A robotics laboratory maps large buildings and their yards, and wants a machine to do the rounds alone. It needs an autonomous mobile robot on a wheelchair-type base. The robot carries a laser scanner and a computer, and its deck takes whatever equipment the week's experiment calls for. Researchers move sensors often and work at a screen on the robot.

It runs on hard floors, ramps and dry paving, through doorways and small lifts, among people. Anyone nearby must be able to stop it at once; the drives then stay off while the computer keeps its data. With the power off, one person must be able to push it away. Batteries must come out without unloading the deck.

The scanner is given: 103 mm across, 72 mm high, with a 1/4-20 thread and two 4 mm dowel holes 88.9 mm apart in its foot. It needs a clear horizon.

Ten robots are built a year. The maker has a general workshop for machining, sheet metal, welding, printing and assembly, and outside suppliers for castings, mouldings, formed plastics, gears, extrusions, circuit boards and coatings.

| Need | Target or limit |
|---|---|
| Payload, spread over the deck | 136 kg |
| Deck size | at least 350 × 500 mm |
| Deck tilt, payload spread evenly | at most 3° |
| Mass with batteries | at most 140 kg |
| Width / length, wheels turned any way | at most 850 / 1,100 mm |
| Height | at most 900 mm |
| Scanner's optical centre | at least 650 mm up |
| Turns round in a corridor of | 1,300 mm |
| Speed on the level, unladen | at least 2 m/s |
| Ramp, laden | 1 in 12, 10 m long |
| Threshold from rest, unladen | 25 mm |
| Ground clearance, unladen | at least 50 mm |
| Supply and nominal load | 24 V, 560 W |
| Mapping at 1 m/s | 4 h |

## Design

## What the ramp, the threshold and the corridor ask

I size for the limits: 140 kg of robot and 136 kg of payload, 276 kg in all.

- **Ramp.** Gravity takes 276 × 9.81 × 0.083 = 225 N, and rolling at 2 % takes 54 N. On wheels of 176 mm radius that is 279 × 0.176 / 2 = 25 N m a wheel.
- **Threshold.** A wheel of that radius meets a 25 mm edge 90 mm ahead of its axle. With about two thirds of 140 kg on the drive wheels, each needs about 40 N m, and a grip of 0.6.
- **Corridor.** The robot has to turn about its own middle.

## Where the driven wheels go, and other choices

| Question | Chosen | Rejected, and why |
|---|---|---|
| Drive axle | In the middle, a caster at each corner | At one end: the far caster stems stand 767 mm from the turning centre, a circle over 1,530 mm |
| Motor | Fore and aft, beside the frame | Along the axle: motor and brake are 130 mm long, and frame and tyre are 96 mm apart |
| Reduction | 10:1 four-start worm, then 3.2:1 spur | One single-start worm of the same size: its 5.7° lead angle resists pushing; four starts give 21.8° |
| Pitch support | Rubber buffers | The light rear coil springs alone: 1.6 N m a degree; stiffer coils would not damp |
| Deck and gantry | Slotted aluminium rail | Welded tube: every moved sensor needs new holes |

## Getting torque to the wheels

Each side has a 250 W, 4,200 rpm brushed motor. At 32:1 the wheel turns at 131 rpm, or 2.4 m/s. The motor gives 0.57 N m rated and 2.6 N m at 55 A. With 72 % efficiency from rest, the wheel gets 13 N m rated and 60 N m at the peak.

The ramp lies between the two. The controller folds back to 20 A after 15 s. That leaves about 22 N m from rest, or 26 N m at the 85 % efficiency reached at speed, so a fully laden robot should clear the ramp within that time.

The 20 mm axle runs in a 6002 and a 6004. With half the laden robot on one wheel, 1.35 kN acts 47 mm outside the 6004. This weight alone puts 81 MPa into the axle and 2.4 kN on that bearing, about half its static rating.

A spring-applied brake holds 2 N m at the motor, or 64 N m at the wheel before losses; the ramp asks 20. A hand lever releases it for pushing.

## Keeping six wheels down and the deck level

Each rear arm carries a gearmotor and a caster, and turns on a stub 20 mm ahead of the drive axle. Deck weight therefore presses the arm against its buffer. Two 110 N/mm buffers, 145 mm behind the pivots, give 81 N m a degree. The payload's centre lies 118 mm behind the pivots: 1,335 N × 0.118 m = 158 N m, or about 2°. A light coil spring keeps the caster down where the floor falls away.

Each front arm has an oil-damped coil-over of 201 mm between eyes. The arm swings 18° up, which lifts its caster about 50 mm, and 10° down. A slotted steel quadrant takes the end blows before the damper reaches its own ends.

## A tunnel for the batteries

Two 12 V, 55 Ah batteries store 1,320 Wh. They slide in from behind, low between the side plates, under a shelf that carries controller and contactor. A door with two screws closes the bay. Four towers lift the deck clear of the electronics.

## Deck, scanner and screen

Five rails leave a 6 mm aluminium sheet spans of 70 mm. With all 136 kg on one small foot between two rails, a strip as wide as the span sees about 56 MPa. Acrylic breaks at about 70 and shatters; 5052-H32 yields at about 190, and bends. Two 12.7 mm aluminium bearers carry the rails. A gantry of the same rail family puts the scanner on top of everything, with its optical centre at 766 mm. The sensor box has one round and one diamond pin, so the scanner's two dowel holes may be 0.12 mm off their distance without binding.

A 13 inch screen on a friction arm faces the rear, its top about 620 mm up. That is low for someone standing: researchers have to try it, and it may need a higher hold on the gantry.

## Making ten a year

No piece justifies a hard mould, so shapes follow plate, bar, tube and simple forming tools.

| Pieces | Material | Process and what it asks |
|---|---|---|
| Cradle, shelf | S235 | Laser-cut; the cradle folded once; welded |
| Side plates, quadrants, motor plates | S355 | Laser-cut flat profiles |
| Shafts, stubs | S355 | Turned; plain steps |
| Front arms / knees | S235 | Sawn box tube / plasma-cut 25.4 mm plate |
| Gearcases, covers | 6061-T6 | Milled; straight-sided pockets, bored seats |
| Countershafts, output gears | 16MnCr5 | Hobbed, hardened, ground |
| Axles, caster stems | 42CrMo4 | Turned from tempered bar |
| Rims, motor flanges | 6061-T6 | Turned, then milled or drilled |
| Shroud, front cover | ABS | Vacuum formed; leaning walls, routed openings |
| Fenders, rail and post caps, lever knobs | ASA | Printed |
| Rails, posts, crossbar | 6063-T6 | Sawn slotted rail |
| Deck sheet | 5052-H32 | Cut flat and drilled |
| Stop station brackets | 6061-T6 | Sawn from 76 × 51 mm angle; drilled |
| Caster halves | Acetal | Turned |

I buy the worm sets, motors, brakes, bearings, seals, tyres, buffers, batteries, controller, converters, computer, screen and stop stations.

## Stopping, and leads that move

Two stop buttons are wired in series. One contact of either drops the contactor; the other opens the controller's enable input, which sets the brakes whatever the contactor does. The computer has its own fused supply and stays on. The drives wait for a reset button. A microswitch under each brake lever keeps the controller from driving with a brake released.

The buttons stand outside the gantry posts, one on each, 632 mm up, since a single one at a corner of the deck would be out of reach across the load. From either end a hand has to reach in 492 mm at most, beside the load and with the casters at their worst; an arm reaches about 600. The stations stay inside the tyres' width, so that a door frame meets a tyre first.

The scanner, 766 mm up, misses a foot or a sitting child close by, so the need to run among people is missed. A safety laser scanner near the floor at each end must open the enable input in time, and the rear one must come off with the battery door. The stopping distance has to be measured, what the casters hide from them in a turn has to be checked, and their supply must fit into the 560 W.

Motor leads hang in a loop from the shelf to the swinging arm. The gantry leads lie in the rail slots. The stop leads run down the posts' outer slots; the left one crosses under the tray to the right station, from which one lead goes on to the contactor.

## Building and servicing it

1. Weld and coat frame, arms and forks.
2. Fit front cover, fenders and shelf electronics.
3. Hang the coil-overs and arms, then the complete gearmotors and wheels.
4. Slide in the batteries, then fit the shroud.
5. Bolt on the deck, then gantry, stop stations, sensors and screen.

With its wheel off and its leads undone, a gearmotor comes away behind four screws. Breaker and 15 A fuse are reached from behind without tools.

## Check against the brief

| Target | Verdict |
|---|---|
| Payload 136 kg | To be tested, as a spread load. One small foot must not carry it all: the aluminium sheet would take it, but the rails are not reckoned for it |
| Deck | Met in outline: 406 × 559 mm, 350 × 500 asked. The screen occupies part of it and leaves at most 389 mm of length ahead of it, so the size asked is free only with the screen off; whether that will do is still to be asked of the buyer. The gantry leaves 169 mm of height across the middle |
| Tilt 3° | About 2° estimated; to be tested. A load set far back tilts it more |
| Mass 140 kg | Budget 108 kg; a tally of the pieces comes nearer 124 kg. To be weighed |
| Width / length | Met: 760 / 971 mm with casters at their worst, 850 / 1,100 allowed |
| Height / scanner | Met: 799 / 766 mm, against 900 at most / 650 at least. The horizon is clear as drawn; equipment on the deck must stay below it |
| Corridor | Met: 1,145 mm circle in 1,300 mm |
| Speed | Met: 2.4 m/s at rated motor speed, for a target of 2 |
| Ramp | To be tested: torque suffices for 15 s, in which 10 m ask for 0.7 m/s; after that hardly any margin is left on the move, and from rest 22 N m can't start it again against 25. The foldback limit must rise, once the motors' heating is worked out. Longer ramps need less load |
| Threshold | To be tested: it takes 40 of the 60 N m, and a grip of 0.6 |
| Clearance | Met: 70 mm under the stop quadrants, 63 mm at the caster forks; the least allowed is 50 |
| 24 V, 560 W | 24 V: met. 560 W: met only as a sum of nameplates, without the scanners near the floor: 500 W for the motors and about 60 W for electronics and brakes. Missed with losses: at rated torque the motors alone draw 2 × 12 A, or about 580 W. The controller must hold their steady draw to 490 W, since electronics and brakes take about 70 W with converter losses, and the scanners' watts must come off the motors' share |
| 4 h | To be tested: about 70 W for electronics and brakes, converter losses included, and 50 W for rolling unladen take 480 of 1,320 Wh; the scanners near the floor come on top |
| Pushing with the power off | To be tested: with both levers over, rolling asks 27 N at 140 kg, and the drag of gears and motors comes on top |
| Stop, and battery change | Stop within everyone's reach: met, 492 mm in from either end at most. Stop circuit to be tested with the wheels raised. Batteries: met as drawn, they slide out under the loaded deck; the low scanner at the rear must not bar their way |
| Among people | Missed: a foot or a sitting child close by goes unseen until the scanners near the floor are worked out |

There are no wheel encoders. Speed comes from motor voltage and current, so position depends on the scanner.

The model that follows has no scanners near the floor, and this holds up its release.

design.py (build123d, millimetres) builds the pieces and their assembly, and ends with product, the parts list, where each made piece names the folder of its shop programs. Its other words: bodies: what moves as one, the first standing still; joins: how the copies of a body hold; joints: a tree, each at 0 in the pose drawn; stops: copies that meet at the end of a range; loops: pins that close a linkage; couples: gears, screws, belts and cables; rolls: how it runs on the floor; springs: their two ends; cables: drawn only; order: each copy with the way it comes from, and how far; show: about six seconds of the product at work; along: threaded on before the wire is fixed; bends: pressed aside as the other moves; carries: the load of its use; yearly: how many are made in a year; spec: the ratings, loads, sizes and flows of such a product; drives: what moves each axis; tools: tool points with their payload. Part 1 of 5:

FILE: design.py
"""Autonomous exploration robot on a mid-wheel-drive wheelchair base. It drives toward -y; +x is its left."""
import functools
import math
from itertools import pairwise

from build123d import *


UP = (Align.CENTER, Align.CENTER, Align.MIN)
DOWN = (Align.CENTER, Align.CENTER, Align.MAX)
SIDES = (1, -1)  # left, right
PITCH = {2.5: 0.45, 3: 0.5, 4: 0.7, 5: 0.8, 6: 1, 8: 1.25, 10: 1.5, 12: 1.75}
TAP_DRILL = {2.5: 2.05, 3: 2.5, 4: 3.3, 5: 4.2, 6: 5, 8: 6.8, 10: 8.5}
CLEAR = {2.5: 2.9, 3: 3.4, 4: 4.5, 5: 5.5, 6: 6.6, 8: 9}
CLINCH = {4: (7.9, 5.4, 2), 5: (8.7, 6.4, 2)}  # press nuts: body, shank and height
DRILL_POINT = 140
LIGHT, THIN, MEDIUM, THICK, PLATE, HEAVY, SLAB = 2.28, 3.04, 4.76, 6.35, 7.94, 9.53, 25.4  # stock sheet and plate


def sin(a):
    return math.sin(math.radians(a))


def cos(a):
    return math.cos(math.radians(a))


def tan(a):
    return math.tan(math.radians(a))


def polar(r, a):
    return r * cos(a), r * sin(a)


def steps(start, *rungs, edge=0.5, bore=False):
    """(radius, z) points of a stepped shaft or bore from (diameter, end) pairs, with its standing corners chamfered."""
    way, points, z = (-1 if bore else 1), [], start
    for k, (d, end) in enumerate(rungs):
        for at, inward, near in ((z, 1, k - 1), (end, -1, k + 1)):
            rise = way * (d - rungs[near][0]) / 2 if 0 <= near < len(rungs) else math.inf
            size = min(edge, rise / 2, (end - z) / 3)
            corner = [(d / 2 - way * size, at), (d / 2, at + inward * size)] if size > 0 else [(d / 2, at)]
            points += corner[::inward]
        z = end
    return points


def bores(start, *rungs, edge=0.5):
    return steps(start, *rungs, edge=edge, bore=True)


def ring(d, bore, length, edge=0.3):
    return dict(outer=steps(0, (d, length), edge=edge), bore=bores(0, (bore, length), edge=edge))


def arc_points(r0, z0, r1, z1, bulge):
    """A profile arc from one point to another, as three points; the middle one is marked."""
    span = math.hypot(r1 - r0, z1 - z0)
    return [(r0, z0), ((r0 + r1) / 2 + bulge * (z1 - z0) / span, (z0 + z1) / 2 - bulge * (r1 - r0) / span, "arc"), (r1, z1)]


# ---- Wheels
AXLE_Z, TRACK_X = 176, 267
TYRE_WIDTH, RIM_R, FLANGE_R, BEAD = 76, 101.5, 114, 27  # 3.00-8 tyre on its 203 mm rim
TREAD_BLOCKS, TREAD_DEPTH, TYRE_STRETCH = 60, 3.5, 0.975  # a tyre's bore is drawn as sold, under its rim's size
SPOKES, BOLT_R, RIM_SCREW_R = 5, 40, 95
RIM_BACK, RIM_FACE, RIM_INNER_R, HUB_PILOT, NUT_ROOM = 16, 33, 88, 44, 28  # measured outward from the tyre's middle
RIM_GROOVE_R, RIM_GROOVE_W, RIM_GROOVE_Z = 100, 6.35, 28
WINDOW_R0, WINDOW_R1, WINDOW_HALF, WINDOW_CORNER = 43, 86, 29, 3.5
SPOKE_SLOT_R, SPOKE_SLOT, SPOKE_SLOT_Z, HUB_DISH = 71, (36, 9), 26, (44, 1)
OUTER_RIM = dict(outer=[(RIM_R - 1, 0), (RIM_R, 1), (RIM_R, BEAD), (FLANGE_R - 1, BEAD), (FLANGE_R, BEAD + 1), (FLANGE_R, BEAD + 3), (FLANGE_R - 1, BEAD + 4),
                        (RIM_GROOVE_R + 4, BEAD + 4), (50, RIM_FACE)],
                 bore=[(RIM_INNER_R + 0.5, 0), (RIM_INNER_R, 0.5), (RIM_INNER_R, RIM_BACK), (HUB_PILOT / 2 + 0.5, RIM_BACK), (HUB_PILOT / 2, RIM_BACK + 0.5), (HUB_PILOT / 2, NUT_ROOM), (0, NUT_ROOM)])
INNER_RIM = dict(outer=steps(0, (2 * RIM_R, BEAD), (2 * FLANGE_R, BEAD + 4), edge=1), bore=bores(0, (2 * RIM_INNER_R, BEAD + 4)))
RIM_SINK, SINK_D, RIM_TAP = 5.5, 9.5, (5, 12)  # counterbores for M5 socket heads

# ---- Casters
CASTER_X, FRONT_CASTER_Y, REAR_CASTER_Y, CASTER_R, TRAIL = 256, -355, 368, 76, 48
CASTER_POSE = (-14, -10, 15, 15)  # left front, right front, left rear, right rear
HOUSING_Z, HOUSING_D, HOUSING_H, HOUSING_FLAT, HOUSING_SEAT, HOUSING_BORE = 172, 44, 55, 18.5, 31.98, 28
STEM_BEARINGS, STEM_BEARING_WIDTH = (0, 37), 9  # two 6002: both drives at their peak against one caster put 2.5 kN on the lower, and 200 MPa on the stem
STEM_TOP = STEM_BEARINGS[1] + STEM_BEARING_WIDTH
HOUSING = dict(outer=steps(0, (HOUSING_D, HOUSING_H)), bore=bores(0, (HOUSING_SEAT, STEM_BEARING_WIDTH), (HOUSING_BORE, STEM_BEARINGS[1]), (HOUSING_SEAT, HOUSING_H)))
CROWN_Z, FORK_GAP, FORK_BEND, CROWN_FRONT, CROWN_BACK, FORK_EYE = 168, 62, 6, -25, 25, 13
CROWN_DEPTH, STEM_HOLE, AXLE_HOLE = 24, 20.2, 8.3
STEM = dict(outer=steps(-9.5, (STEM_HOLE - 0.3, CROWN_Z - HOUSING_Z), (30, -1.5), (19.5, 0), (14.99, STEM_TOP - 3), (12, STEM_TOP + 8), edge=0.4), grooves=[(9.4, STEM_TOP - 3, STEM_TOP)])
STEM_SPACER, AXLE_SPACER, AXLE_COLLAR = ring(20, 15.2, STEM_BEARINGS[1] - STEM_BEARING_WIDTH), ring(12, 8.3, 42), ring(12, 8.3, 3)
CASTER_CAP = dict(outer=[(15.6, -2.5), (HOUSING_SEAT / 2 + 0.04, -2), (HOUSING_SEAT / 2 + 0.04, 0), (HOUSING_D / 2, 0), (HOUSING_D / 2, 2), (HOUSING_D / 2 - 2.5, 4)], bore=[(13.5, -2.5), (13.5, 1), (0, 1)])
CASTER_SEAT_R, CASTER_SIDE_R, CASTER_SIDE, CASTER_HUB = 52, 67, 19, 30
CASTER_HALF = dict(outer=[(CASTER_SEAT_R - 1, 0), (CASTER_SEAT_R, 1), (CASTER_SEAT_R, CASTER_SIDE), (CASTER_SIDE_R, CASTER_SIDE), *arc_points(CASTER_SIDE_R, CASTER_SIDE + 2, 15, CASTER_HUB, 1.8)],
                   bore=bores(0, (18, 21), (21.94, CASTER_HUB)))
CASTER_SCREW_R, CASTER_SCREW_SEAT, CASTER_SINK_D, CASTER_TAP = 40, 20, 8, (4, 12)

# ---- Frame, a tunnel that the batteries slide into from behind
FRAME_X, FLOOR_Z, FRAME_TOP, FRONT_WALL, BAY_END, CRADLE_BEND = 122, 76, 310, -125, 232, 4  # the bay takes the largest BCI 22NF, 240 x 140 x 227
FRAME_OUT, FLOOR_TOP, SHELF_TOP, FLOOR_END = FRAME_X + MEDIUM, FLOOR_Z + THIN, FRAME_TOP + LIGHT, BAY_END + 10
BATTERY, TERMINAL_X, TERMINAL_Y, POLE_H, PAD = (229, 138, 205), 85, 48, 5, (50, 60, 20)  # size 22NF with M6 inserts
BATTERY_Y = [FRONT_WALL + THIN + PAD[2] + k * BATTERY[1] for k in (0.5, 1.5)]
PACK_Y, POLES_Y, POLE_Z = (BATTERY_Y[0] - BATTERY[1] / 2, BATTERY_Y[1] + BATTERY[1] / 2), (BATTERY_Y[0] - TERMINAL_Y, BATTERY_Y[1] + TERMINAL_Y), FLOOR_TOP + BATTERY[2] + POLE_H
POLES, LUG_REACH, FUSE_REACH, PAD_AT = [(s * TERMINAL_X, y) for y in POLES_Y for s in SIDES], 22, 52, (70, 190)
STRAP, STRAP_SLOT, PLUG, PLUG_Y = (38, 1.5), (44, 5), (81, 37, 16), 203
FLOOR_WINDOWS = [(-72, 44), (85, 130)]  # middle and length; each is 150 wide
TOWER, TOWER_Z, TOWER_TOP = 30, 250, 342
TOWER_X, TOWER_Y, TOWER_TAP = FRAME_OUT + TOWER / 2, (-126, BAY_END - TOWER / 2), (8, 22)
DOOR_TAB_X, DOOR_TAB, DOOR_SCREW_Z, DOOR_TAP = 80, 30, 262, (6, 12)
TIE_EYE_AT, TIE_EYE = (BAY_END + 20, 215), (26, 40)  # the rear pair of tie-down points, in the side plates
SHELF_UNITS = {"Controller": ((0, 15), [(0, 72), (0, -72)]), "Contactor": ((-78, 118), [(0, 33), (0, -33)])}  # place and screw holes
PACK_HOLE, PACK_HOLE_D, WING_Y, CLAMP_AT = (95, PLUG_Y), 34, (-56, 152), (107, 141)
# The service panel stands on the shelf's rear edge, in the open
PANEL_Z, BREAKER_AT, BREAKER_HOLE, BREAKER_SCREW_X, SWITCH_HOLE, FUSE_HOLE, RESET_HOLE = 326, (40, 331), (22, 12), 18, (19, 12.7), 16, 12
SWITCH_X, FUSE_X, RESET_X, BREAKER_SCREWS = -15, -48, -80, [(BREAKER_AT[0] + s * BREAKER_SCREW_X, BREAKER_AT[1]) for s in SIDES]
SOCKET_AT, SOCKET_TILT, SOCKET_THREAD = (-168, 262, 304), 30, 22  # it leans outward, so that a long plug passes the deck's edge
LOOP_TURN, LOOP_REACH, LOOP_WIDTH = 56, 98, 46

# ---- Front arms and coil-overs
SWING, FRONT_LIFT = 10, 18  # a front caster rises 51
FRONT_PIVOT, SHOCK_LOW, SHOCK_HIGH, SHOCK_X = (-142, 96), (-200, 94), (-166, 292), 164
ARM_TUBE, ARM_WALL, ARM_TURN, ARM_Z, KNEE_Y = (25, 45), 3, 28, 195.5, -258
KNEE_X = CASTER_X - (KNEE_Y - FRONT_CASTER_Y) * tan(ARM_TURN) - SLAB / 2
ARM_LENGTH = (KNEE_Y - FRONT_CASTER_Y) / cos(ARM_TURN) - HOUSING_FLAT
ARM_PLUG, PLUG_D = ARM_LENGTH - 20, 10  # vent for welding
KNEE = [(KNEE_Y, 221, 2), (KNEE_Y, 152, 30), (-218, 76, 16), (-122, 76, 19), (-122, 116, 19), (-190, 116, 20), (-216, 160, 40), (-216, 221, 20)]
BUSH_BORE, BUSH_SEAT, BUSH_LENGTH, BUSH_FLANGE, END_PLAY = 20, 24, 12, 2, 0.6
BUSH = dict(outer=steps(-BUSH_LENGTH, (BUSH_SEAT + 0.04, 0), (30, BUSH_FLANGE), edge=0.4), bore=bores(-BUSH_LENGTH, (BUSH_BORE, BUSH_FLANGE), edge=0.4))
WASHER_T, SHAFT_TAP = 5.5, (8, 18)
WASHER_BORE = [(4.25, 0), (4.25, WASHER_T - 4.7), (8.95, WASHER_T)]  # countersunk for ISO 10642 M8, to stay clear of the tyre
END_WASHER = dict(outer=steps(0, (28, WASHER_T)), bore=WASHER_BORE)
SHAFT_D, JOURNAL_D = 25, BUSH_BORE - 0.1  # a bush closes by 0.035 when it is pressed in
FRONT_SHOULDER, FRONT_END = KNEE_X - BUSH_FLANGE - END_PLAY / 2, KNEE_X + SLAB + BUSH_FLANGE + END_PLAY / 2
FRONT_SHAFT = dict(outer=steps(-FRONT_END, (JOURNAL_D, -FRONT_SHOULDER), (SHAFT_D, FRONT_SHOULDER), (JOURNAL_D, FRONT_END), edge=0.8), taps=[(*SHAFT_TAP, s * FRONT_END) for s in SIDES])
EYE, EYE_BORE, EYE_PIN, EYE_PLAY, SLOT_PLAY = 16, 10, 9.94, 0.5, 0.6  # play on each side
CLIP_X = SHOCK_X + EYE / 2 + EYE_PLAY  # grooves for E-clips DIN 6799 size 8
SHOCK_BAR = dict(outer=steps(-CLIP_X - 4, (EYE_PIN, -SHOCK_X + EYE / 2 + EYE_PLAY), (16, SHOCK_X - EYE / 2 - EYE_PLAY), (EYE_PIN, CLIP_X + 4)),
                 grooves=[(8, CLIP_X, CLIP_X + 1.1), (8, -CLIP_X - 1.1, -CLIP_X)])
PIN_REACH, PIN_SEAT = KNEE_X - SHOCK_X + EYE / 2 + EYE_PLAY, 12
PIN_SHOULDER, QUADRANT_X = 16, 183  # the pin's shoulder runs in the stop quadrant's slot
SHOCK_PIN = dict(outer=steps(-24, (PIN_SEAT + 0.03, 0), (PIN_SHOULDER, PIN_REACH - EYE - 2 * EYE_PLAY), (EYE_PIN, PIN_REACH + 4)), grooves=[(8, PIN_REACH, PIN_REACH + 1.1)])


def shock_length(swing):
    y, z = SHOCK_LOW[0] - FRONT_PIVOT[0], SHOCK_LOW[1] - FRONT_PIVOT[1]
    return math.dist(SHOCK_HIGH, (FRONT_PIVOT[0] + y * cos(swing) - z * sin(swing), FRONT_PIVOT[1] + y * sin(swing) + z * cos(swing)))


SHOCK_LENGTH = shock_length(0)
BUMP, DROOP = SHOCK_LENGTH - shock_length(-FRONT_LIFT), shock_length(SWING) - SHOCK_LENGTH
SPRING_SEAT, SPIGOT_TOP, COLLAR_Z, COLLAR_H, EYE_FLAT = 24, 33, 134, 7, 13  # along the coil-over from its lower eye
BUMP_ROOM, OVERTRAVEL, GLAND_FLANGE, GLAND_FLATS = 7, 1, 6, (19, 4.5)  # the arm meets its stops before the damper does, even when they flex under a blow
GLAND_Z = SPIGOT_TOP + BUMP + BUMP_ROOM
BARREL_Z = GLAND_Z + GLAND_FLANGE
PISTON_Z = BARREL_Z + 10 + OVERTRAVEL + DROOP
SHOCK_EYE = dict(outer=steps(-11, (22, SPRING_SEAT - 4), (35, SPRING_SEAT), (23, SPIGOT_TOP)), taps=[(8, 16, SPIGOT_TOP)])
ROD_D, TOMMY_D, TOMMY_Z = 9.95, 4, SPIGOT_TOP + 4  # a pin through the cross hole holds the rod while its eye is tightened
# The damper holds 5 ml of ISO VG 22 oil under a cushion of air. The oil passes round the piston, for about 1.5 N s/mm on the rebound
SHOCK_ROD = dict(outer=steps(SPIGOT_TOP - 13, (8, SPIGOT_TOP), (ROD_D, PISTON_Z), (15.85, PISTON_Z + 12)), grooves=[(6.2, SPIGOT_TOP - 2.5, SPIGOT_TOP)])
GLAND_THREAD, GLAND_DEPTH, CYLINDER_D, CYLINDER_DEPTH, MOUTH_D, MOUTH_DEPTH = (18, 1.5), 11, 16, 60, 18.5, 3
ROD_GROOVE = (13.3, GLAND_Z + 1.7, GLAND_Z + 4.35)  # for an O-ring 9.5 x 2; one of 16 x 1.5 lies in the thread's relief
SHOCK_GLAND = dict(outer=steps(GLAND_Z, (22, BARREL_Z), (GLAND_THREAD[0], BARREL_Z + 10)), bore=bores(GLAND_Z, (10, BARREL_Z + 10), edge=0.3), grooves=[(16.1, BARREL_Z, BARREL_Z + MOUTH_DEPTH)])
SHOCK_MOUTH = [(MOUTH_D / 2 + 0.4, BARREL_Z), (MOUTH_D / 2, BARREL_Z + 0.4), (MOUTH_D / 2, BARREL_Z + MOUTH_DEPTH)]
SHOCK_BODY = dict(outer=steps(BARREL_Z, (22, COLLAR_Z + COLLAR_H), (26, SHOCK_LENGTH - 22), (22, SHOCK_LENGTH + 11)),
                  bore=SHOCK_MOUTH + bores(BARREL_Z + MOUTH_DEPTH, *[(d, BARREL_Z + depth) for d, depth in ((GLAND_THREAD[0], GLAND_DEPTH), (16.5, GLAND_DEPTH + 3), (CYLINDER_D, CYLINDER_DEPTH), (CYLINDER_D - 0.5, CYLINDER_DEPTH + 1))], edge=0)
                  + [(0, BARREL_Z + CYLINDER_DEPTH + 1)])
SHOCK_COLLAR = ring(38, 22.2, COLLAR_H, 0.8)
FRONT_SPRING = dict(wire=4.5, outer=33, active_coils=10, free_length=121, fitted_length=COLLAR_Z - SPRING_SEAT)

# ---- Rear arms. Each turns on a stub just ahead of its axle, so that the weight on the deck keeps it against its buffer
REAR_PIVOT, BLOCK_X, BLOCK, CASE_X = (-20, 265), 136.5, (48, 48, 56), 146
BLOCK_WINDOW, WELD_BEVEL, BEVEL_CORNER = (BLOCK[0] + 0.3, BLOCK[1] + 0.3), 2.5, 1  # the block is welded into the motor plate with a flush K seam, since the gearcase leaves no room for a fillet
STUB_D, STUB_HEAD, STUB_FILLET, REAR_SEAT, REAR_BUSH_LENGTH, DOUBLER_W = 29.9, 44, 1.5, 34, 16, 80  # 50 MPa in the stub under the rated load
STUB_SHOULDER, REAR_END = BLOCK_X - BUSH_FLANGE - END_PLAY / 2, BLOCK_X + BLOCK[2] + BUSH_FLANGE + END_PLAY / 2
REAR_SHAFT = dict(outer=[*steps(FRAME_X, (STUB_HEAD, STUB_SHOULDER)), *arc_points(STUB_D / 2 + STUB_FILLET, STUB_SHOULDER, STUB_D / 2, STUB_SHOULDER + STUB_FILLET, -STUB_FILLET * (1 - cos(45))),
                         (STUB_D / 2, REAR_END - 0.8), (STUB_D / 2 - 0.8, REAR_END)], taps=[(*SHAFT_TAP, REAR_END)])
REAR_BUSH = dict(outer=steps(-REAR_BUSH_LENGTH, (REAR_SEAT + 0.05, 0), (42, BUSH_FLANGE), edge=0.4), bore=[(15.4, -REAR_BUSH_LENGTH), (15, 0.4 - REAR_BUSH_LENGTH), (15, BUSH_FLANGE - STUB_FILLET), (15 + STUB_FILLET, BUSH_FLANGE)])
REAR_WASHER = dict(outer=steps(0, (40, WASHER_T)), bore=WASHER_BORE)
REAR_TUBE, REAR_WALL_T, REAR_ROOT, REAR_TIP_Z = (30, 30), 3, (175, REAR_PIVOT[0] + BLOCK[0] / 2, REAR_PIVOT[1] - 8), 189
REAR_TURN = math.degrees(math.atan2(CASTER_X - REAR_ROOT[0], REAR_CASTER_Y - REAR_ROOT[1]))
REAR_RUN = math.hypot(CASTER_X - REAR_ROOT[0], REAR_CASTER_Y - REAR_ROOT[1]) - HOUSING_FLAT
REAR_SLOPE = math.degrees(math.atan2(REAR_ROOT[2] - REAR_TIP_Z, REAR_RUN))
REAR_LENGTH = REAR_RUN / cos(REAR_SLOPE)
REAR_MITRE = math.degrees(math.atan(tan(REAR_TURN) / cos(REAR_SLOPE)))
REAR_VENT, VENT_D = REAR_LENGTH - 25, 4
STOP_R, STOP_D = 80, 16  # the stop bar stands out of the frame under the pivot
STOP_BAR_AT = (REAR_PIVOT[0], REAR_PIVOT[1] - STOP_R)
SPRING_X, SEAT_Y, SEAT_Z, CUP_BASE, BRACKET, BRACKET_WALL, BRACKET_Y = 157, 76, 232, 5, 50, 6, (56, 150)
BRACKET_Z = FRAME_TOP - BRACKET_WALL
SPRING_CUP = dict(outer=steps(0, (32, CUP_BASE), (23, CUP_BASE + 8), edge=1))
REAR_SPRING = dict(wire=3, outer=30, active_coils=8, free_length=82, fitted_length=BRACKET_Z - SEAT_Z - 2 * CUP_BASE)  # it keeps the caster down where the ground falls away
# The buffers hold the body in pitch and damp it: 2 x 110 N/mm on 145 mm are 81 N m a degree, so 136 kg on the deck's middle tilt it 2 degrees. At the stop they are squeezed by a third.
# A buffer is drawn as the robot's own weight squeezes it, 1.5 under its free length
BUFFER_Y, BUFFER_D, BUFFER_H, BUFFER_SEAT_D = 125, 40, 78.5, 48
BUFFER_SEAT_Z = BRACKET_Z - BUFFER_H - THICK

# ---- Gearbox, 32 to 1. On the right side its x runs along the motor, its y downward and its z outward along the axle from the case's inner face; the left is its mirror image
MOTOR_DIP = 10
SPUR_MODULE, PINION_TEETH, GEAR_TEETH, BACKLASH = 1.5, 20, 64, 0.1
# The worm stage is a gear maker's matched set on 40 mm centres, since a hob without a tangential feed cuts no throat. Its flanks bear 135 MPa at the rated torque and 290 at the peak,
# and its lead angle of 21.8 degrees lets the robot be pushed with the brakes released
WORM_MODULE, WORM_STARTS, WHEEL_TEETH, WORM_D, WORM_Z = 1.6, 4, 40, 16, 32
WHEEL_D = WHEEL_TEETH * WORM_MODULE
COUNTER_Y = (WORM_D + WHEEL_D) / 2
COUNTER = (math.sqrt((SPUR_MODULE * (PINION_TEETH + GEAR_TEETH) / 2) ** 2 - COUNTER_Y ** 2), COUNTER_Y)
CASE_R, CASE_END, CASE_LOW, CASE_H, FOOT_T, GASKET_T, COVER_H, COVER_BOSS = 62, 90, 82, 66.5, 12, 0.5, 14, 23
CASE = [(-CASE_R, -CASE_R, 61), (15.5, -CASE_R, 60), (CASE_END, -22, 8), (CASE_END, CASE_LOW, 14), (14, CASE_LOW, 30), (-CASE_R, 36, 60)]
CASE_FOOT = [(-84, -33, 11), (-14, -CASE_R, 60), (20, -CASE_R, 60), (CASE_END, -50, 11), (CASE_END, 44, 9), (113, 50, 11), (113, 74, 11), (86, CASE_LOW, 14), (14, CASE_LOW, 30), (-68, 60, 11)]
CASE_POCKETS, CASE_POCKET = [polar(42, a) for a in (130, 180, 230, 280)], (30, 42)
COVER_Z, FLANGE_AT = CASE_H + GASKET_T, CASE_END + GASKET_T
GEAR_ROOM, WHEEL_ROOM, GEAR_FLOOR, WHEEL_FLOOR = 52, 36, 48, 22
FACE, GEAR_HUB_Z, GEAR_Z, WHEEL_TOP, OUTER_BEARING_Z = 14, 32, 50, 47, 68
WHEEL_Z, PINION_Z = WORM_Z - FACE / 2, (GEAR_Z - 1, GEAR_Z + FACE + 2)
AXLE_BEARING_Z, COUNTER_BEARING_Z, SEAL_Z, HUB_Z = 8, 12, 83, 91
WORM_BEARINGS, WORM_THREAD, WORM_CLIP, WORM_TAIL = (22, 77), (33, 65), 87, (100, 111)  # the 6201 at the tail takes the thrust both ways, 0.6 kN at the peak; the 608 at the nose only guides
COVER_SCREWS, COVER_DOWELS = [(-57, 0), (-28, -49.5), (27, -50), (68, -26), (82, 2), (80, 72), (14, 72), (-28, 49.5)], [(-48, 31), (68, -6)]
MOUNT_SCREWS, MOUNT_DOWELS = [(-68, -26), (78, -40), (101, 62), (-54, 52)], [(55, -28), (8, 60)]
# Each case holds 100 ml of fluid polyglycol gear grease, NLGI 00, which spares bronze; the worm wheel dips in it. It is filled at the breather and drained at the plug
BREATHER_AT, DRAIN_AT, PLUG_THREAD = (-8, -44), (54, 66), (10, 1)
FLANGE_SCREWS = [(a * 13, b * 20) for a in SIDES for b in SIDES]
MOTOR_D, MOTOR_AT, MOTOR_LENGTH, MOTOR_PILOT, TIE_R, BRAKE_LENGTH, BRAKE_SCREW_R, LEVER_Z, LEVER_SWING = 86, 126, 100, 40, 36.5, 30, 36, 20, 20
# Inner rings are pressed on their shafts at the bench, and the outer rings then slide into their seats; only the 608 is the other way round. No bearing is pressed through its balls
K5_FIT, N7_FIT, H7_PLAY, G6_PLAY = 0.006, 0.01, 0.015, 0.01
SHIM_T, END_FLOAT = 0.5, 0.2  # the shims are picked at assembly, with the gasket squeezed, to leave 0.1 to 0.2
SPIGOT = WORM_CLIP + END_FLOAT - FLANGE_AT
MOTOR_FLANGE = dict(outer=steps(SPIGOT, (31.96, 0), (MOTOR_D, MOTOR_AT - FLANGE_AT)), bore=bores(SPIGOT, (26, 0), (20, 2), (22, 9), (30, 32.5), (MOTOR_PILOT, MOTOR_AT - FLANGE_AT)))
FLANGE_SINK, TIE_TAP = 12, (5, 18)
AXLE_D, GEAR_SEAT, WHEEL_SEAT, SLIP_FIT = 20, 22, 16, 0.04
WORM = dict(outer=steps(WORM_BEARINGS[0], (8 - G6_PLAY, 29.5), (11.5, WORM_THREAD[0]), (WORM_D, WORM_THREAD[1]), (14, 68), (17, WORM_BEARINGS[1]), (12 + K5_FIT, WORM_TAIL[0]), (10, WORM_TAIL[1]), edge=0.4),
            grooves=[(11.5, WORM_CLIP, WORM_CLIP + 1.1)])
COUNTERSHAFT = dict(outer=steps(COUNTER_BEARING_Z, (12 + K5_FIT, 20), (WHEEL_SEAT, WHEEL_TOP), (22, PINION_Z[0]), (SPUR_MODULE * (PINION_TEETH + 2), PINION_Z[1]), (17, OUTER_BEARING_Z), (12 + K5_FIT, OUTER_BEARING_Z + 9), edge=0.4))
WHEEL_RIM, WHEEL_HUB = WHEEL_D / 2 + 1.5 * WORM_MODULE, 26
OUTPUT_GEAR = dict(outer=steps(GEAR_HUB_Z - GEAR_Z, (36, 0), (SPUR_MODULE * (GEAR_TEETH + 2), FACE), (34, FACE + 2), edge=0), bore=bores(GEAR_HUB_Z - GEAR_Z, (GEAR_SEAT + SLIP_FIT, FACE + 2), edge=0.4))
GEAR_WASHER = ring(26, 20.1, 2)
NUT_Z = 125
AXLE = dict(outer=steps(AXLE_BEARING_Z, (15 + K5_FIT, 17), (19.5, 20), (26, GEAR_HUB_Z), (GEAR_SEAT, OUTER_BEARING_Z - 2.3), (AXLE_D + K5_FIT, NUT_Z - 4), (12, NUT_Z + 21)), grooves=[(9.4, NUT_Z - 4, NUT_Z - 0.85)])
HUB_WASHER_T = 5
HUB_WASHER = ring(30, 12.5, HUB_WASHER_T)
SEAL_SLEEVE = ring(25, 20.05, HUB_Z - 80)
HUB_FACE, HUB_FLANGE = TRACK_X + RIM_BACK - CASE_X, 10
HUB = dict(outer=steps(HUB_Z, (44, HUB_FACE - HUB_FLANGE), (100, HUB_FACE), (HUB_PILOT - 0.06, HUB_FACE + 3)), bore=bores(HUB_Z, (AXLE_D + SLIP_FIT, NUT_Z), (32, HUB_FACE + 3)))
KEY, KEY_DEPTH, KEY_PLAY, GEAR_KEY, HUB_KEY = 6, 3.5, 0.04, (49, 32), (106, 28)  # DIN 6885 A; middle and length. They bear 84 and 109 MPa at the peak torque
WHEEL_KEY, WHEEL_KEY_LENGTH, WHEEL_KEY_DEPTH, WHEEL_KEY_Z = 5, 20, 3, (WHEEL_Z + WHEEL_TOP) / 2

# ---- Covers
SHROUD_Z, SHROUD_TOP, SHROUD_WALL, SHROUD_EDGE, SHROUD_FRONT, SHROUD_LEAN, CREASE = 278, 366, 2.5, 10, -201, 8, 4
# facets: a point and the outward direction; each is mirrored to the right side
SHROUD_FACETS = [((0, 0, SHROUD_TOP), (0, 0, 1)), ((55, 0, SHROUD_TOP), (0.38, 0, 1)), ((0, -95, SHROUD_TOP), (0, -0.29, 1)), ((0, 195, SHROUD_TOP), (0, 0.33, 1)),
                 ((0, SHROUD_FRONT, SHROUD_Z), (0, -1, tan(SHROUD_LEAN))), ((130, SHROUD_FRONT, SHROUD_Z), (0.1, -1, tan(SHROUD_LEAN))), ((212, 0, SHROUD_Z), (1, 0, 0.12)), ((0, 302, SHROUD_Z), (0, 1, 0.2))]
SCOOP = [((78, -198, 296), (-1, 0, -0.1)), ((78, -198, 296), (0.38, 1, -0.6))]
WAIST_X, WAIST_Y = 178, (-92, 180)
PILLARS = [(s * 30, y) for y in (-80, 135) for s in SIDES]
PILLAR_H = SHROUD_TOP - SHROUD_WALL - SHELF_TOP
PILLAR = dict(outer=steps(0, (14, PILLAR_H)), taps=[(5, 12, 0), (5, 12, PILLAR_H)])
HARNESS_HOLE, HARNESS_D, SOCKET_HOLE_X = (0, 172), 34, -177
APRON_Z, APRON_DEPTH = (110, 276), 86
APRON_FACETS = [((0, 262, APRON_DEPTH), (0.17, -0.11, 1)), ((0, 254, APRON_DEPTH), (0.1, 1, 1.2)), ((0, APRON_Z[1], 0), (0, 1, 0.1)), ((118, 270, 0), (1, -0.05, 0.09)), ((0, 113, 0), (0.36, -1, 0.2))]
APRON_PANEL = [((0, 262, APRON_DEPTH - 7), (-0.17, 0.11, -1)), ((42, 200, 60), (-1, 0.06, -0.4)), ((94, 200, 60), (1, -0.1, -0.4)), ((60, 238, 60), (0, 1, -0.4)), ((44, 152, 60), (0.4, -1, -0.4))]
APRON_SCREWS = [(s * 104, 121) for s in SIDES]
FIN_W, FIN_FOOT, FIN_SCREWS, FIN_TAP = 22, (126, 246), (146, 226), (6, 15)
FIN = [(FRONT_WALL, FIN_FOOT[0], 0), (-168, FIN_FOOT[0], 10), (-168, 82, 8), (-233, 86, 6), (-233, 226, 60), (-212, 262, 5), (-196, FIN_FOOT[1], 12), (FRONT_WALL, FIN_FOOT[1], 0)]
NOSE = [(-48, 66, 5), (-53, 22, 8), (-15, 0, 4), (-13, -9, 2), (13, -9, 2), (15, 0, 4), (53, 22, 8), (48, 66, 5)]
FENDER_X, FENDER_R, FENDER_WALL, FENDER_ARC, FENDER_TAIL, FENDER_RIB = (200, 268), 194, 3, (47, 113), 137, 18
FENDER_SCREW_X, FENDER_SCREWS, INSERT = 208, (-40, 90), (6, 8)  # heat-set inserts M5
FENDER_FEET = [(s * FENDER_SCREW_X, y) for s in SIDES for y in FENDER_SCREWS]

# ---- Deck and gantry: 1 inch slotted rail, slot 6.5
RAIL, SLOT, SLOT_LIP, SLOT_WIDE, SLOT_FLOOR, CORE = 25.4, 6.5, 2.2, 14.4, 4.6, 5
DECK_W, DECK_L, DECK_FRONT, DECK_TOP, DECK_SHEET = 406.4, 558.8, -181, 440, 6
RAIL_TOP = DECK_TOP - DECK_SHEET
RAIL_Z, RAIL_X, DECK_Y = RAIL_TOP - RAIL / 2, (DECK_W - RAIL) / 2, DECK_FRONT + DECK_L / 2
BEARER_W, BEARER_T = 38.1, 12.7
BEARER_Z, SPACER_Z = RAIL_TOP - RAIL - BEARER_T, TOWER_TOP + HEAVY
DECK_SPACER = ring(26, 9, BEARER_Z - SPACER_Z, 0.5)
POST_L, GANTRY_TOP, POST_X = 254, 634, (DECK_W + RAIL) / 2
ANGLE_HOLE, ANGLE_SLOT = 15.5, 10  # from the post angle's heel, along the side rail; its holes are slots
GUSSET_HOLES = [(0, 0), (RAIL, 0), (2 * RAIL, 0), (0, -RAIL), (0, -2 * RAIL)]
RAILS_X = [RAIL_X, -RAIL_X, RAIL_X / 2, -RAIL_X / 2, 0]  # the inner three carry the sheet, which so spans 70 at most
SHEET_HOLE = 8  # leaves the screws 1 mm each way to find their slot nuts
SHEET_SCREWS = [(s * RAIL_X, DECK_Y + y) for s in SIDES for y in (-240, 0, 240)]
TRAY_T, TRAY_BEND, TRAY_HALF, TRAY_Z, TRAY_LIP = 1.9, 2, 84, 378, 20
TRAY_Y = (TOWER_Y[0] - BEARER_W / 2, TOWER_Y[1] + BEARER_W / 2)
TRAY_SCREWS = [(x, y) for x in RAILS_X[2:4] for y in TOWER_Y]
CONVERTER_X, CONVERTER_Y, CONVERTER_EARS, INTERFACE_AT, INTERFACE, INTERFACE_HOLES = 41, (-66, 14), 33, (-42, 85), (76, 90), (33, 40)  # on either side of the middle rail
INTERFACE_SOCKETS = {"battery": (0, 37), "contactor": (-19.5, 38), "bus": (18, 38), "computer converter": (-13, -37), "sensor converter": (6, -37), "mast": (-31, 12.75), "usb": (24, -21)}
STOP_AT, STOP_BOX, STOP_SEAM, STOP_SKIRT, STOP_TRAVEL = (268, 540), 68, 24, 12, 4  # x and z; a station stands outside each post, but inside the tyres' width
STOP_ENTRY, STOP_SCREWS, STATION_SCREW_Z = RAIL / 2, [(8, s * 22) for s in SIDES], -30  # from the station's foot

# ---- Sensor pack and screen
RISER, RISER_Y, RISER_SCREWS = (110, 82, 26), 17, [(s * 30, -RAIL / 2) for s in SIDES]
BOX, BOX_WALL, BOX_BACK, FLOOR_T = (118, 140, 64), 3, 5, 3.04
BOX_FLOOR_Z = GANTRY_TOP + RISER[2]
BOX_Z = BOX_FLOOR_Z + FLOOR_T
FLOOR_SCREWS = [(s * 32, y) for y in (4, 46) for s in SIDES]
BOX_SCREWS = [(s * 53.5, y) for y in (-64.5, 64) for s in SIDES]
FAN_AT, LENS_AT, BUTTON_AT, FAN_PITCH, CAMERA_HOLES = (-14, 32), (31, 32), (-41, 16), 20, [(8, 15), (-8, -15)]
HATCH, HATCH_Z, HATCH_T, HATCH_OPENING, HATCH_TAP = (108, 55), 30.5, 1.9, (90, 46), (3, 5)  # every lead is plugged in through the hatch in the box's back
HATCH_SCREWS, VENTS = [(s * 50.5, z) for s in SIDES for z in (18, 52)], [(0, z) for z in (13, 20, 27)]
NOTCHES_X, NOTCH_Z, NOTCH = (-28, -6, 13, 32), 46, 10  # the outside leads lie in open notches of the hatch, so that no plug passes a hole
LIDAR_D, LIDAR_BANDS, LIDAR_DOWELS = 103, (20, 58, 72), 88.9  # VLP-16 foot: 1/4-20 thread and two 4 mm dowel holes
LIDAR_PIN_LENGTH, DIAMOND, PIN_NECK = 10, (1.2, 3), (3.4, 0.5)  # one pin is round, the other has a neck and a diamond head with these half diagonals
COMPUTER_Y = 6
COMPUTER_HOLES = [(a * 95 / 2, COMPUTER_Y + b * 90.4 / 2) for a in SIDES for b in SIDES]  # 4 x 4 inch board
POWER_BOARD, POWER_BOARD_AT, POWER_HOLES, IMU_AT = (46, 36), (-14, 26), (19, 0), (28, 22)
POWER_SOCKETS = {"lidar": (14, 10.5), "mast": (-9, 7.5), "data": (10, -13), "computer": (-6, -13), "fan": (-15, -13)}
PORTS_X, PORTS_Y = dict(zip(("button", "lidar", "power", "inertial", "screen", "drives", "camera"), range(-39, 40, 13))), 42
SCREEN, SCREEN_FOOT, SCREEN_LEAN, DISC_AT = (300, 215, 10), (208, 446), 36, 120
SCREEN_DISC = dict(outer=steps(0, (70, 4), (30, 16), edge=1), taps=[(6, 9, 16)])
FRICTION_ARM = [(-106, -RAIL / 2, 556), (-116, 72, 471)]  # its upper ball and its elbow


# ---------------------------------------------------------------- sketches and cutters that several pieces use
def half_section(outer, bore=None, grooves=(), taps=()):
    """Half of a turned piece's section, in the XZ plane."""
    loop = [*outer, *(bore[::-1] if bore else [(0, outer[-1][1])])]
    if bore and bore[-1][0] == 0:
        loop.insert(len(outer), (0, outer[-1][1]))
    elif not bore:
        loop.append((0, outer[0][1]))
    edges, k, place = [], 0, lambda q: (q[0], 0, q[1])
    loop.append(loop[0])
    while k < len(loop) - 1:
        curved = len(loop[k + 1]) == 3
        if curved:
            edges.append(Edge.make_three_point_arc(*map(place, loop[k:k + 3])))
        elif math.dist(loop[k], loop[k + 1]) > 1e-6:
            edges.append(Edge.make_line(place(loop[k]), place(loop[k + 1])))
        k += 1 + curved
    face = Face(Wire(edges))
    for d, z0, z1 in grooves:
        face = face.cut(Face(Wire.make_polygon([(d / 2, 0, z0), (d / 2 + 20, 0, z0), (d / 2 + 20, 0, z1), (d / 2, 0, z1)]))).faces()[0]
    return face


def drilled(d, depth, mouth=()):
    """The room of a blind drilled hole, from z = 0 downward."""
    points = [(0, 0), *(mouth or [(d / 2, 0)]), (d / 2, -depth), (0, -depth - d / 2 / tan(DRILL_POINT / 2))]
    return Solid.revolve(Face(Wire.make_polygon([(r, 0, z) for r, z in points])), 360, Axis.Z)


def seat(*rungs, lead_in=0.5):
    """The room of a stepped bore from z = 0 downward, from (diameter, depth) pairs; the first mouth is chamfered."""
    points, z = [(0, 0), (rungs[0][0] / 2 + lead_in, 0)], -lead_in
    for d, depth in rungs:
        points, z = points + [(d / 2, z), (d / 2, -depth)], -depth
    return Solid.revolve(Face(Wire.make_polygon([(r, 0, z) for r, z in points + [(0, z)]])), 360, Axis.Z)


def drill_depth(m, depth):
    return depth + 3 * PITCH[m]


def tapped(m, depth):
    """The room of a blind tapped hole, from z = 0 downward."""
    return drilled(TAP_DRILL[m], drill_depth(m, depth), [(m / 2, 0), (m / 2, -depth), (TAP_DRILL[m] / 2, -depth)])


def turned(profile):
    """A turned blank about z, with the tapped holes in its ends."""
    with BuildPart() as p:
        revolve(half_section(**profile), Axis.Z)
        for m, depth, z in profile.get("taps", ()):
            with Locations(Location((0, 0, z), (180 * (z < profile["outer"][-1][1] - 1), 0, 0))):
                add(tapped(m, depth), mode=Mode.SUBTRACT)
    return p.part


def rounded(corners):
    """A face through (x, y, radius) corners."""
    with BuildSketch() as s:
        points = [c[:2] for c in corners]
        clockwise = sum(a[0] * b[1] - a[1] * b[0] for a, b in pairwise(points + points[:1])) < 0
        Polygon(*(points[::-1] if clockwise else points), align=None)
        for x, y, r in corners:
            if r:
                fillet(s.vertices().sort_by_distance((x, y, 0))[0], r)
    return s.sketch


def faceted(facets, edge, inset=0, mirrored=True):
    """A convex body bounded by flat facets, with its edges rounded; inset moves every face inward."""
    core = Solid.make_box(1200, 1200, 1200, Plane((-600, -600, -500)))
    for (x, y, z), (a, b, c) in facets:
        for s in SIDES[:1 + (mirrored and a != 0)]:
            way = Vector(s * a, b, c).normalized()
            core = core.split(Plane(Vector(s * x, y, z) - way * edge, z_dir=way), Keep.BOTTOM)
    return core.offset_3d(None, edge - inset, kind=Kind.ARC)


def creases(body, above):
    """The edges over a height at which a body's faces meet at an angle."""
    faces = {}
    for face in body.faces():
        for edge in face.edges():
            faces.setdefault(edge, []).append(face)
    return [edge for edge, pair in faces.items() if len(pair) == 2 and edge.length > 0.01 and (at := edge @ 0.5).Z > above and pair[0].normal_at(at).get_angle(pair[1].normal_at(at)) > 3]


def teeth(count, module, helix=0.0):
    """The outline of an involute gear with a tooth on +x."""
    pitch_r, angle = count * module / cos(helix) / 2, math.atan(tan(20) / cos(helix))
    base, tip, root = pitch_r * math.cos(angle), pitch_r + module, pitch_r - 1.25 * module
    involute = lambda a: math.tan(a) - a
    half = lambda r: math.degrees(math.pi / 2 / count - BACKLASH / 2 / pitch_r + involute(angle) - involute(math.acos(min(base / r, 1))))
    low = max(base, root)
    radii = [low + (tip - low) * (k / 5) ** 1.5 for k in range(6)]
    edges = []
    for k in range(count):
        a, b = 360 * k / count, 360 * (k + 1) / count
        edges += [Edge.make_spline([Vector(polar(r, a + s * half(r))) for r in radii]) for s in SIDES]
        edges += [Edge.make_line(polar(root, a + s * half(low)), polar(low, a + s * half(low))) for s in SIDES if low > root]
        edges.append(Edge.make_three_point_arc(polar(tip, a - half(tip)), polar(tip, a), polar(tip, a + half(tip))))
        edges.append(Edge.make_three_point_arc(polar(root, a + half(low)), polar(root, (a + b) / 2), polar(root, b - half(low))))
    return Face(Wire(edges))


def rail_section(cells):
    """The section of a slotted rail that is one or two inches long in x."""
    lip, half = RAIL / 2 - SLOT_LIP, SLOT_WIDE / 2
    side = [(RAIL, SLOT / 2), (lip, SLOT / 2), (lip, half), (half + 2, half), (SLOT_FLOOR, SLOT_FLOOR - 2)]
    with BuildSketch() as s:
        RectangleRounded(cells * RAIL, RAIL, 1.5)
        for k in range(cells):
            with Locations(((k - (cells - 1) / 2) * RAIL, 0)):
                Circle(CORE / 2, mode=Mode.SUBTRACT)
                for a in [90, 270] + [180] * (k == 0) + [0] * (k == cells - 1):
                    Polygon(*side, *[(x, -y) for x, y in side[::-1]], align=None, rotation=a, mode=Mode.SUBTRACT)
        if cells == 2:
            Polygon((3, -lip), (3, -half - 1), (8, -3), (8, 3), (3, half + 1), (3, lip), (-3, lip), (-3, half + 1), (-8, 3), (-8, -3), (-3, -half - 1), (-3, -lip), align=None, mode=Mode.SUBTRACT)
    return s.sketch


def hat_section(half, height, lip, t, bend):
    """A folded trough with a lip turned outward on each side; its underside lies on y = 0."""
    right = [(half, 0, bend + t), (half, height - t, bend), (half + lip, height - t, 0), (half + lip, height, 0), (half - t, height, bend + t), (half - t, t, bend)]
    return rounded(right + [(-x, y, r) for x, y, r in right[::-1]])


# ---------------------------------------------------------------- covers
@functools.cache
def shroud_body(inset):
    scoop = faceted(SCOOP, 4, -inset, mirrored=False)
    with BuildPart() as p:
        add(faceted(SHROUD_FACETS + [((0, 0, SHROUD_Z - 30), (0, 0, -1))], SHROUD_EDGE, inset))
        add([scoop, scoop.mirror(Plane.YZ)], mode=Mode.SUBTRACT)
        fillet(creases(p.part, SHROUD_Z), CREASE - inset)
    return p.part


def shroud_openings():
    with BuildSketch() as s:
        with Locations(*[(side * (WAIST_X + 30), sum(WAIST_Y) / 2) for side in SIDES]):
            RectangleRounded(60, WAIST_Y[1] - WAIST_Y[0], 20)
        with Locations(*[(side * TOWER_X, y) for side in SIDES for y in TOWER_Y]):
            RectangleRounded(TOWER + 8, TOWER + 8, 8)
        with Locations(HARNESS_HOLE):
            Circle(HARNESS_D / 2)
        with Locations((SOCKET_HOLE_X, SOCKET_AT[1])):
            Circle(22)
    return s.sketch


def shroud_notch():
    """It leaves the service panel and the battery door open from behind."""
    return rounded([(-FRAME_X + 6, BAY_END + 4, 8), (FRAME_X - 6, BAY_END + 4, 8), (FRAME_X + 8, 330, 8), (-FRAME_X - 8, 330, 8)])


def make_shroud():
    with BuildPart() as p:
        add(shroud_body(0))
        add(shroud_body(SHROUD_WALL), mode=Mode.SUBTRACT)
        split(bisect_by=Plane.XY.offset(SHROUD_Z))
        for opening in (shroud_openings(), shroud_notch()):
            extrude(opening, SHROUD_TOP + 1, dir=(0, 0, 1), mode=Mode.SUBTRACT)
        with Locations(*PILLARS):
            Hole(CLEAR[5] / 2, SHROUD_TOP + 1)
    return p.part


@functools.cache
def apron_body(inset):
    """The front cover's form: x across, y upward, z forward from the cradle's wall."""
    panel = faceted(APRON_PANEL, 3, -inset, mirrored=False)
    with BuildPart() as p:
        add(faceted(APRON_FACETS + [((0, 0, -30), (0, 0, -1))], 8, inset))
        add([panel, panel.mirror(Plane.YZ)], mode=Mode.SUBTRACT)
        fillet(creases(p.part, 0), CREASE - inset)
    return p.part


def apron_slot():
    with BuildSketch() as s:
        with Locations((0, sum(FIN_FOOT) / 2 + 2)):
            RectangleRounded(FIN_W + 5, FIN_FOOT[1] - FIN_FOOT[0] + 28, 8)
    return s.sketch


def make_front_cover():
    with BuildPart() as p:
        with Locations((0, APRON_Z[0])):
            Box(2 * FRAME_X - 2, APRON_Z[1] - APRON_Z[0], SHROUD_WALL, align=(Align.CENTER, Align.MIN, Align.MIN))
        add(apron_body(0))
        add(apron_body(SHROUD_WALL), mode=Mode.SUBTRACT)
        split(bisect_by=Plane.XY)
        extrude(apron_slot(), APRON_DEPTH + 5, dir=(0, 0, 1), mode=Mode.SUBTRACT)
        with Locations(*APRON_SCREWS):
            Hole(CLEAR[5] / 2, 5)
    return p.part


def make_front_bracket():
    with BuildPart() as p:
        extrude(rounded(FIN), FIN_W)
        with Locations(*[Location((FRONT_WALL, z, FIN_W / 2), (0, 90, 0)) for z in FIN_SCREWS]):
            add(tapped(*FIN_TAP), mode=Mode.SUBTRACT)
    return p.part


def make_nose_plate():
    with BuildPart() as p:
        extrude(rounded(NOSE), 5)
        chamfer(p.faces().sort_by(Axis.Z)[-1].edges(), 1.8)
        with BuildSketch(Plane.XY.offset(5)):
            with Locations((0, 38)):
                RectangleRounded(80, 38, 9)
        extrude(amount=-1.2, mode=Mode.SUBTRACT)
    return p.part

def fender(side):
    """x from the robot's middle, y and z from the axle."""
    (inner, outer), r, t, foot = FENDER_X, FENDER_R, FENDER_WALL, SHELF_TOP - AXLE_Z
    crown = [(inner, r - 70, 0), (inner, r + 3.5, 0), (inner + 2.5, r + 6, 0), (outer - 30, r + 10, 40), (outer - 8, r + 7, 10), (outer, r + 1, 0), (outer, r - 2, 0), (outer - 1.5, r - 2, 0),
             (outer - 9.5, r + 7 - t, 7), (outer - 30, r + 10 - t, 37), (inner + t, r + 6 - t, 0), (inner + t, r - 70, 0)]
    with BuildPart() as p:
        with BuildSketch(Plane.XY.rotated((FENDER_ARC[0], 0, 0))):
            add(rounded(crown))
            add(rounded([(outer - FENDER_RIB + x, r + y, corner) for x, y, corner in ((-6, 8, 0), (4, 7, 0), (2, 10.5, 1), (-2, 11, 1))]))
        revolve(axis=Axis.X, revolution_arc=FENDER_ARC[1] - FENDER_ARC[0])
        with BuildSketch(Plane.YZ.offset(inner)):
            Polygon((polar(r + 3, FENDER_ARC[1])[0], foot), (polar(r + 3, FENDER_ARC[0])[0], foot), polar(r + 3, FENDER_ARC[0]), polar(r, 80), polar(r + 3, FENDER_ARC[1]), align=None)
        extrude(amount=t)
        split(bisect_by=Plane.XY.offset(foot))
        split(bisect_by=Plane.XZ.offset(-FENDER_TAIL))
        with Locations(*[(FENDER_SCREW_X, y, foot) for y in FENDER_SCREWS]):
            Box(2 * (FENDER_SCREW_X - inner), 18, 14, align=UP)
            Hole(INSERT[0] / 2, INSERT[1] + 2)
        if side < 0:
            mirror(about=Plane.YZ, mode=Mode.REPLACE)
    return p.part


def make_left_fender():
    return fender(1)


def make_right_fender():
    return fender(-1)


def make_tie_loop():
    with BuildPart() as p:
        extrude(rounded([(-17, -17, 12), (30, -17, 30), (55, -LOOP_WIDTH / 2, 30), (LOOP_REACH + 10, -LOOP_WIDTH / 2, 18), (LOOP_REACH + 10, LOOP_WIDTH / 2, 18), (55, LOOP_WIDTH / 2, 30), (30, 17, 30), (-17, 17, 12)]), HEAVY)
        with BuildSketch():
            with Locations((LOOP_REACH - 17, 0)):
                RectangleRounded(38, LOOP_WIDTH - 16, 10)
            Circle(CLEAR[8] / 2)
        extrude(amount=HEAVY, mode=Mode.SUBTRACT)
    return p.part


# ---------------------------------------------------------------- frame
def floor_openings():
    with BuildSketch() as s:
        for y, length in FLOOR_WINDOWS:
            with Locations((0, y)):
                RectangleRounded(150, length, 15)
        with Locations(*[(0, y - side * STRAP[1] / 2) for y, side in zip(PACK_Y, SIDES)]):
            SlotOverall(*STRAP_SLOT)
        with Locations(*[(side * DOOR_TAB_X, BAY_END + THIN / 2) for side in SIDES]):
            Rectangle(DOOR_TAB + 1, THIN + 0.8)
    return s.sketch


def make_cradle():  # floor and front wall
    height = FRAME_TOP - FLOOR_Z
    with BuildPart() as p:
        with BuildSketch(Plane.YZ):
            add(rounded([(FRONT_WALL, 0, CRADLE_BEND + THIN), (FLOOR_END, 0, 0), (FLOOR_END, THIN, 0), (FRONT_WALL + THIN, THIN, CRADLE_BEND), (FRONT_WALL + THIN, height, 0), (FRONT_WALL, height, 0)]))
        extrude(amount=FRAME_X, both=True)
        with BuildSketch(Plane.XZ.offset(-FRONT_WALL)):
            for d, spots in ((CLEAR[6], [(0, z) for z in FIN_SCREWS]), (CLINCH[5][1], APRON_SCREWS)):
                with Locations(*[(x, z - FLOOR_Z) for x, z in spots]):
                    Circle(d / 2)
        extrude(amount=-THIN, mode=Mode.SUBTRACT)
        extrude(floor_openings(), THIN, dir=(0, 0, 1), mode=Mode.SUBTRACT)
    return p.part


def pivot_holes():
    """The stub's head and the stop bar pass through side plate and doubler, and are welded to both."""
    with BuildSketch() as s:
        for at, d in ((REAR_PIVOT, STUB_HEAD), (STOP_BAR_AT, STOP_D)):
            with Locations(at):
                Circle(d / 2 + 0.15)
    return s.sketch


def make_side_plate():
    eye, low, high = TIE_EYE_AT[0] + TIE_EYE[0] / 2 + 10, TIE_EYE_AT[1] - TIE_EYE[1] / 2 - 10, TIE_EYE_AT[1] + TIE_EYE[1] / 2 + 10
    with BuildPart() as p:
        with BuildSketch():
            add(rounded([(-162, FLOOR_Z, 12), (BAY_END, FLOOR_Z, 3), (BAY_END, low, 6), (eye, low, 18), (eye, high, 18), (BAY_END, high, 3), (BAY_END, FRAME_TOP, 0), (-150, FRAME_TOP, 6), (-182, 307, 12),
                         (-182, 278, 10), (-146, 244, 30), (-146, 130, 20), (-162, 114, 10)]))
            for at, d in ((FRONT_PIVOT, SHAFT_D), (SHOCK_HIGH, 16)):
                with Locations(at):
                    Circle(d / 2 + 0.15, mode=Mode.SUBTRACT)
            add(pivot_holes(), mode=Mode.SUBTRACT)
            for at, size in (((-90, 190), (40, 130)), ((75, 168), (80, 130)), ((172, 168), (70, 130)), (TIE_EYE_AT, TIE_EYE)):
                with Locations(at):
                    RectangleRounded(*size, 12, mode=Mode.SUBTRACT)
        extrude(amount=MEDIUM)
    return p.part


def make_doubler():  # it takes the stub's moment into floor and shelf
    y, half = REAR_PIVOT[0], DOUBLER_W / 2
    side = [(half / 2, FLOOR_Z + 4, 4), (half, STOP_BAR_AT[1], 60), (half, FRAME_TOP - 4, 4)]
    with BuildPart() as p:
        with BuildSketch():
            add(rounded([(y + a, z, r) for a, z, r in side] + [(y - a, z, r) for a, z, r in side[::-1]]))
            add(pivot_holes(), mode=Mode.SUBTRACT)
        extrude(amount=THICK)
    return p.part


def make_battery_door():  # its tabs stand in the floor, and two screws hold its ears
    edge, ear, tab = FRAME_X - 1, TOWER_X + 9, DOOR_TAB / 2
    side = [(DOOR_TAB_X - tab, FLOOR_TOP, 0), (DOOR_TAB_X - tab, FLOOR_Z, 1), (DOOR_TAB_X + tab, FLOOR_Z, 1), (DOOR_TAB_X + tab, FLOOR_TOP, 0), (edge, FLOOR_TOP, 2),
            (edge, DOOR_SCREW_Z - 9, 3), (ear, DOOR_SCREW_Z - 9, 6), (ear, DOOR_SCREW_Z + 9, 6), (edge - 8, DOOR_SCREW_Z + 9, 3), (edge - 8, FRAME_TOP, 4)]
    with BuildPart() as p:
        with BuildSketch():
            add(rounded(side + [(-x, z, r) for x, z, r in side[::-1]]))
            with Locations(*[(s * TOWER_X, DOOR_SCREW_Z) for s in SIDES]):
                Circle(CLEAR[6] / 2, mode=Mode.SUBTRACT)
            with Locations((0, FRAME_TOP - 25)), GridLocations(0, 12, 1, 3):
                SlotOverall(100, 5, mode=Mode.SUBTRACT)
        extrude(amount=THIN)
    return p.part


def make_service_panel():
    side = [(FRAME_X - 2, SHELF_TOP, 0), (FRAME_X - 2, 335, 4), (84, 348, 10)]
    with BuildPart() as p:
        with BuildSketch():
            add(rounded(side + [(-x, z, r) for x, z, r in side[::-1]]))
            for at, size in ((BREAKER_AT, BREAKER_HOLE), ((SWITCH_X, PANEL_Z), SWITCH_HOLE)):
                with Locations(at):
                    Rectangle(*size, mode=Mode.SUBTRACT)
            for d, spots in ((CLEAR[4], BREAKER_SCREWS), (FUSE_HOLE + 0.3, [(FUSE_X, PANEL_Z)]), (RESET_HOLE + 0.3, [(RESET_X, PANEL_Z)])):
                with Locations(*spots):
                    Circle(d / 2, mode=Mode.SUBTRACT)
        extrude(amount=LIGHT)
    return p.part


def make_socket_bracket():  # its edge is welded to the right rear tower
    reach = SOCKET_AT[1] - BAY_END
    with BuildPart() as p:
        with BuildSketch():
            add(rounded([(8, -reach, 0), (38, -reach, 0), (20, 18, 14), (-18, 18, 16), (-18, -14, 16)]))
            Circle(SOCKET_THREAD / 2 + 0.15, mode=Mode.SUBTRACT)
        extrude(amount=-THIN)
    return p.part


def make_front_tower():
    with BuildPart() as p:
        Box(TOWER, TOWER, TOWER_TOP - TOWER_Z, align=UP)
        with Locations((0, 0, TOWER_TOP - TOWER_Z)):
            add(tapped(*TOWER_TAP), mode=Mode.SUBTRACT)
    return p.part


def make_rear_tower():
    with BuildPart() as p:
        Box(TOWER, TOWER, SPACER_Z - TOWER_Z, align=UP)
        with Locations((0, 0, SPACER_Z - TOWER_Z)):
            add(tapped(*TOWER_TAP), mode=Mode.SUBTRACT)
        with Locations(Location((0, TOWER / 2, DOOR_SCREW_Z - TOWER_Z), (-90, 0, 0))):
            add(tapped(*DOOR_TAP), mode=Mode.SUBTRACT)
    return p.part


BUFFER_HOLES = [(s * (BUFFER_Y - sum(BRACKET_Y) / 2), SPRING_X - FRAME_OUT) for s in SIDES]  # one for each side


def make_spring_bracket():
    with BuildPart() as p:
        with BuildSketch(Plane.YZ):
            Polygon((0, 0), (BRACKET, 0), (BRACKET, BRACKET_WALL), (BRACKET_WALL, BRACKET_WALL), (BRACKET_WALL, BRACKET), (0, BRACKET), align=None)
        extrude(amount=(BRACKET_Y[1] - BRACKET_Y[0]) / 2, both=True)
        with Locations(*BUFFER_HOLES):
            Hole(4, BRACKET_WALL + 1)
    return p.part


def unit_holes():
    return [(x + a, y + b) for (x, y), holes in SHELF_UNITS.values() for a, b in holes]


def make_shelf():  # the bay's roof, welded in
    edge, wing, bracket = FRAME_OUT - 2, FENDER_SCREW_X + 9, FRAME_OUT + BRACKET - 6
    side = [(edge, FRONT_WALL - 3, 4), (edge, WING_Y[0], 8), (wing, WING_Y[0], 6), (wing, 106, 6), (bracket, 112, 8), (bracket, WING_Y[1], 6), (edge, WING_Y[1], 6), (edge, BAY_END, 0)]
    with BuildPart() as p:
        with BuildSketch():
            add(rounded(side + [(-x, y, r) for x, y, r in side[::-1]]))
            for d, spots in ((PACK_HOLE_D, [PACK_HOLE]), (CLEAR[5], PILLARS + FENDER_FEET), (CLINCH[5][1], unit_holes())):
                with Locations(*spots):
                    Circle(d / 2, mode=Mode.SUBTRACT)
        extrude(amount=LIGHT)
    return p.part


def make_battery_pad():
    with BuildPart() as p:
        Box(*PAD, align=UP)
    return p.part


def make_front_shaft():
    return turned(FRONT_SHAFT)


def make_rear_shaft():
    return turned(REAR_SHAFT)


def make_shock_bar():
    return turned(SHOCK_BAR)


def make_stop_bar():
    with BuildPart() as p:
        Cylinder(STOP_D / 2, CASE_X - 1 - FRAME_X, align=UP)
    return p.part


def make_pillar():
    return turned(PILLAR)


def make_deck_spacer():
    return turned(DECK_SPACER)
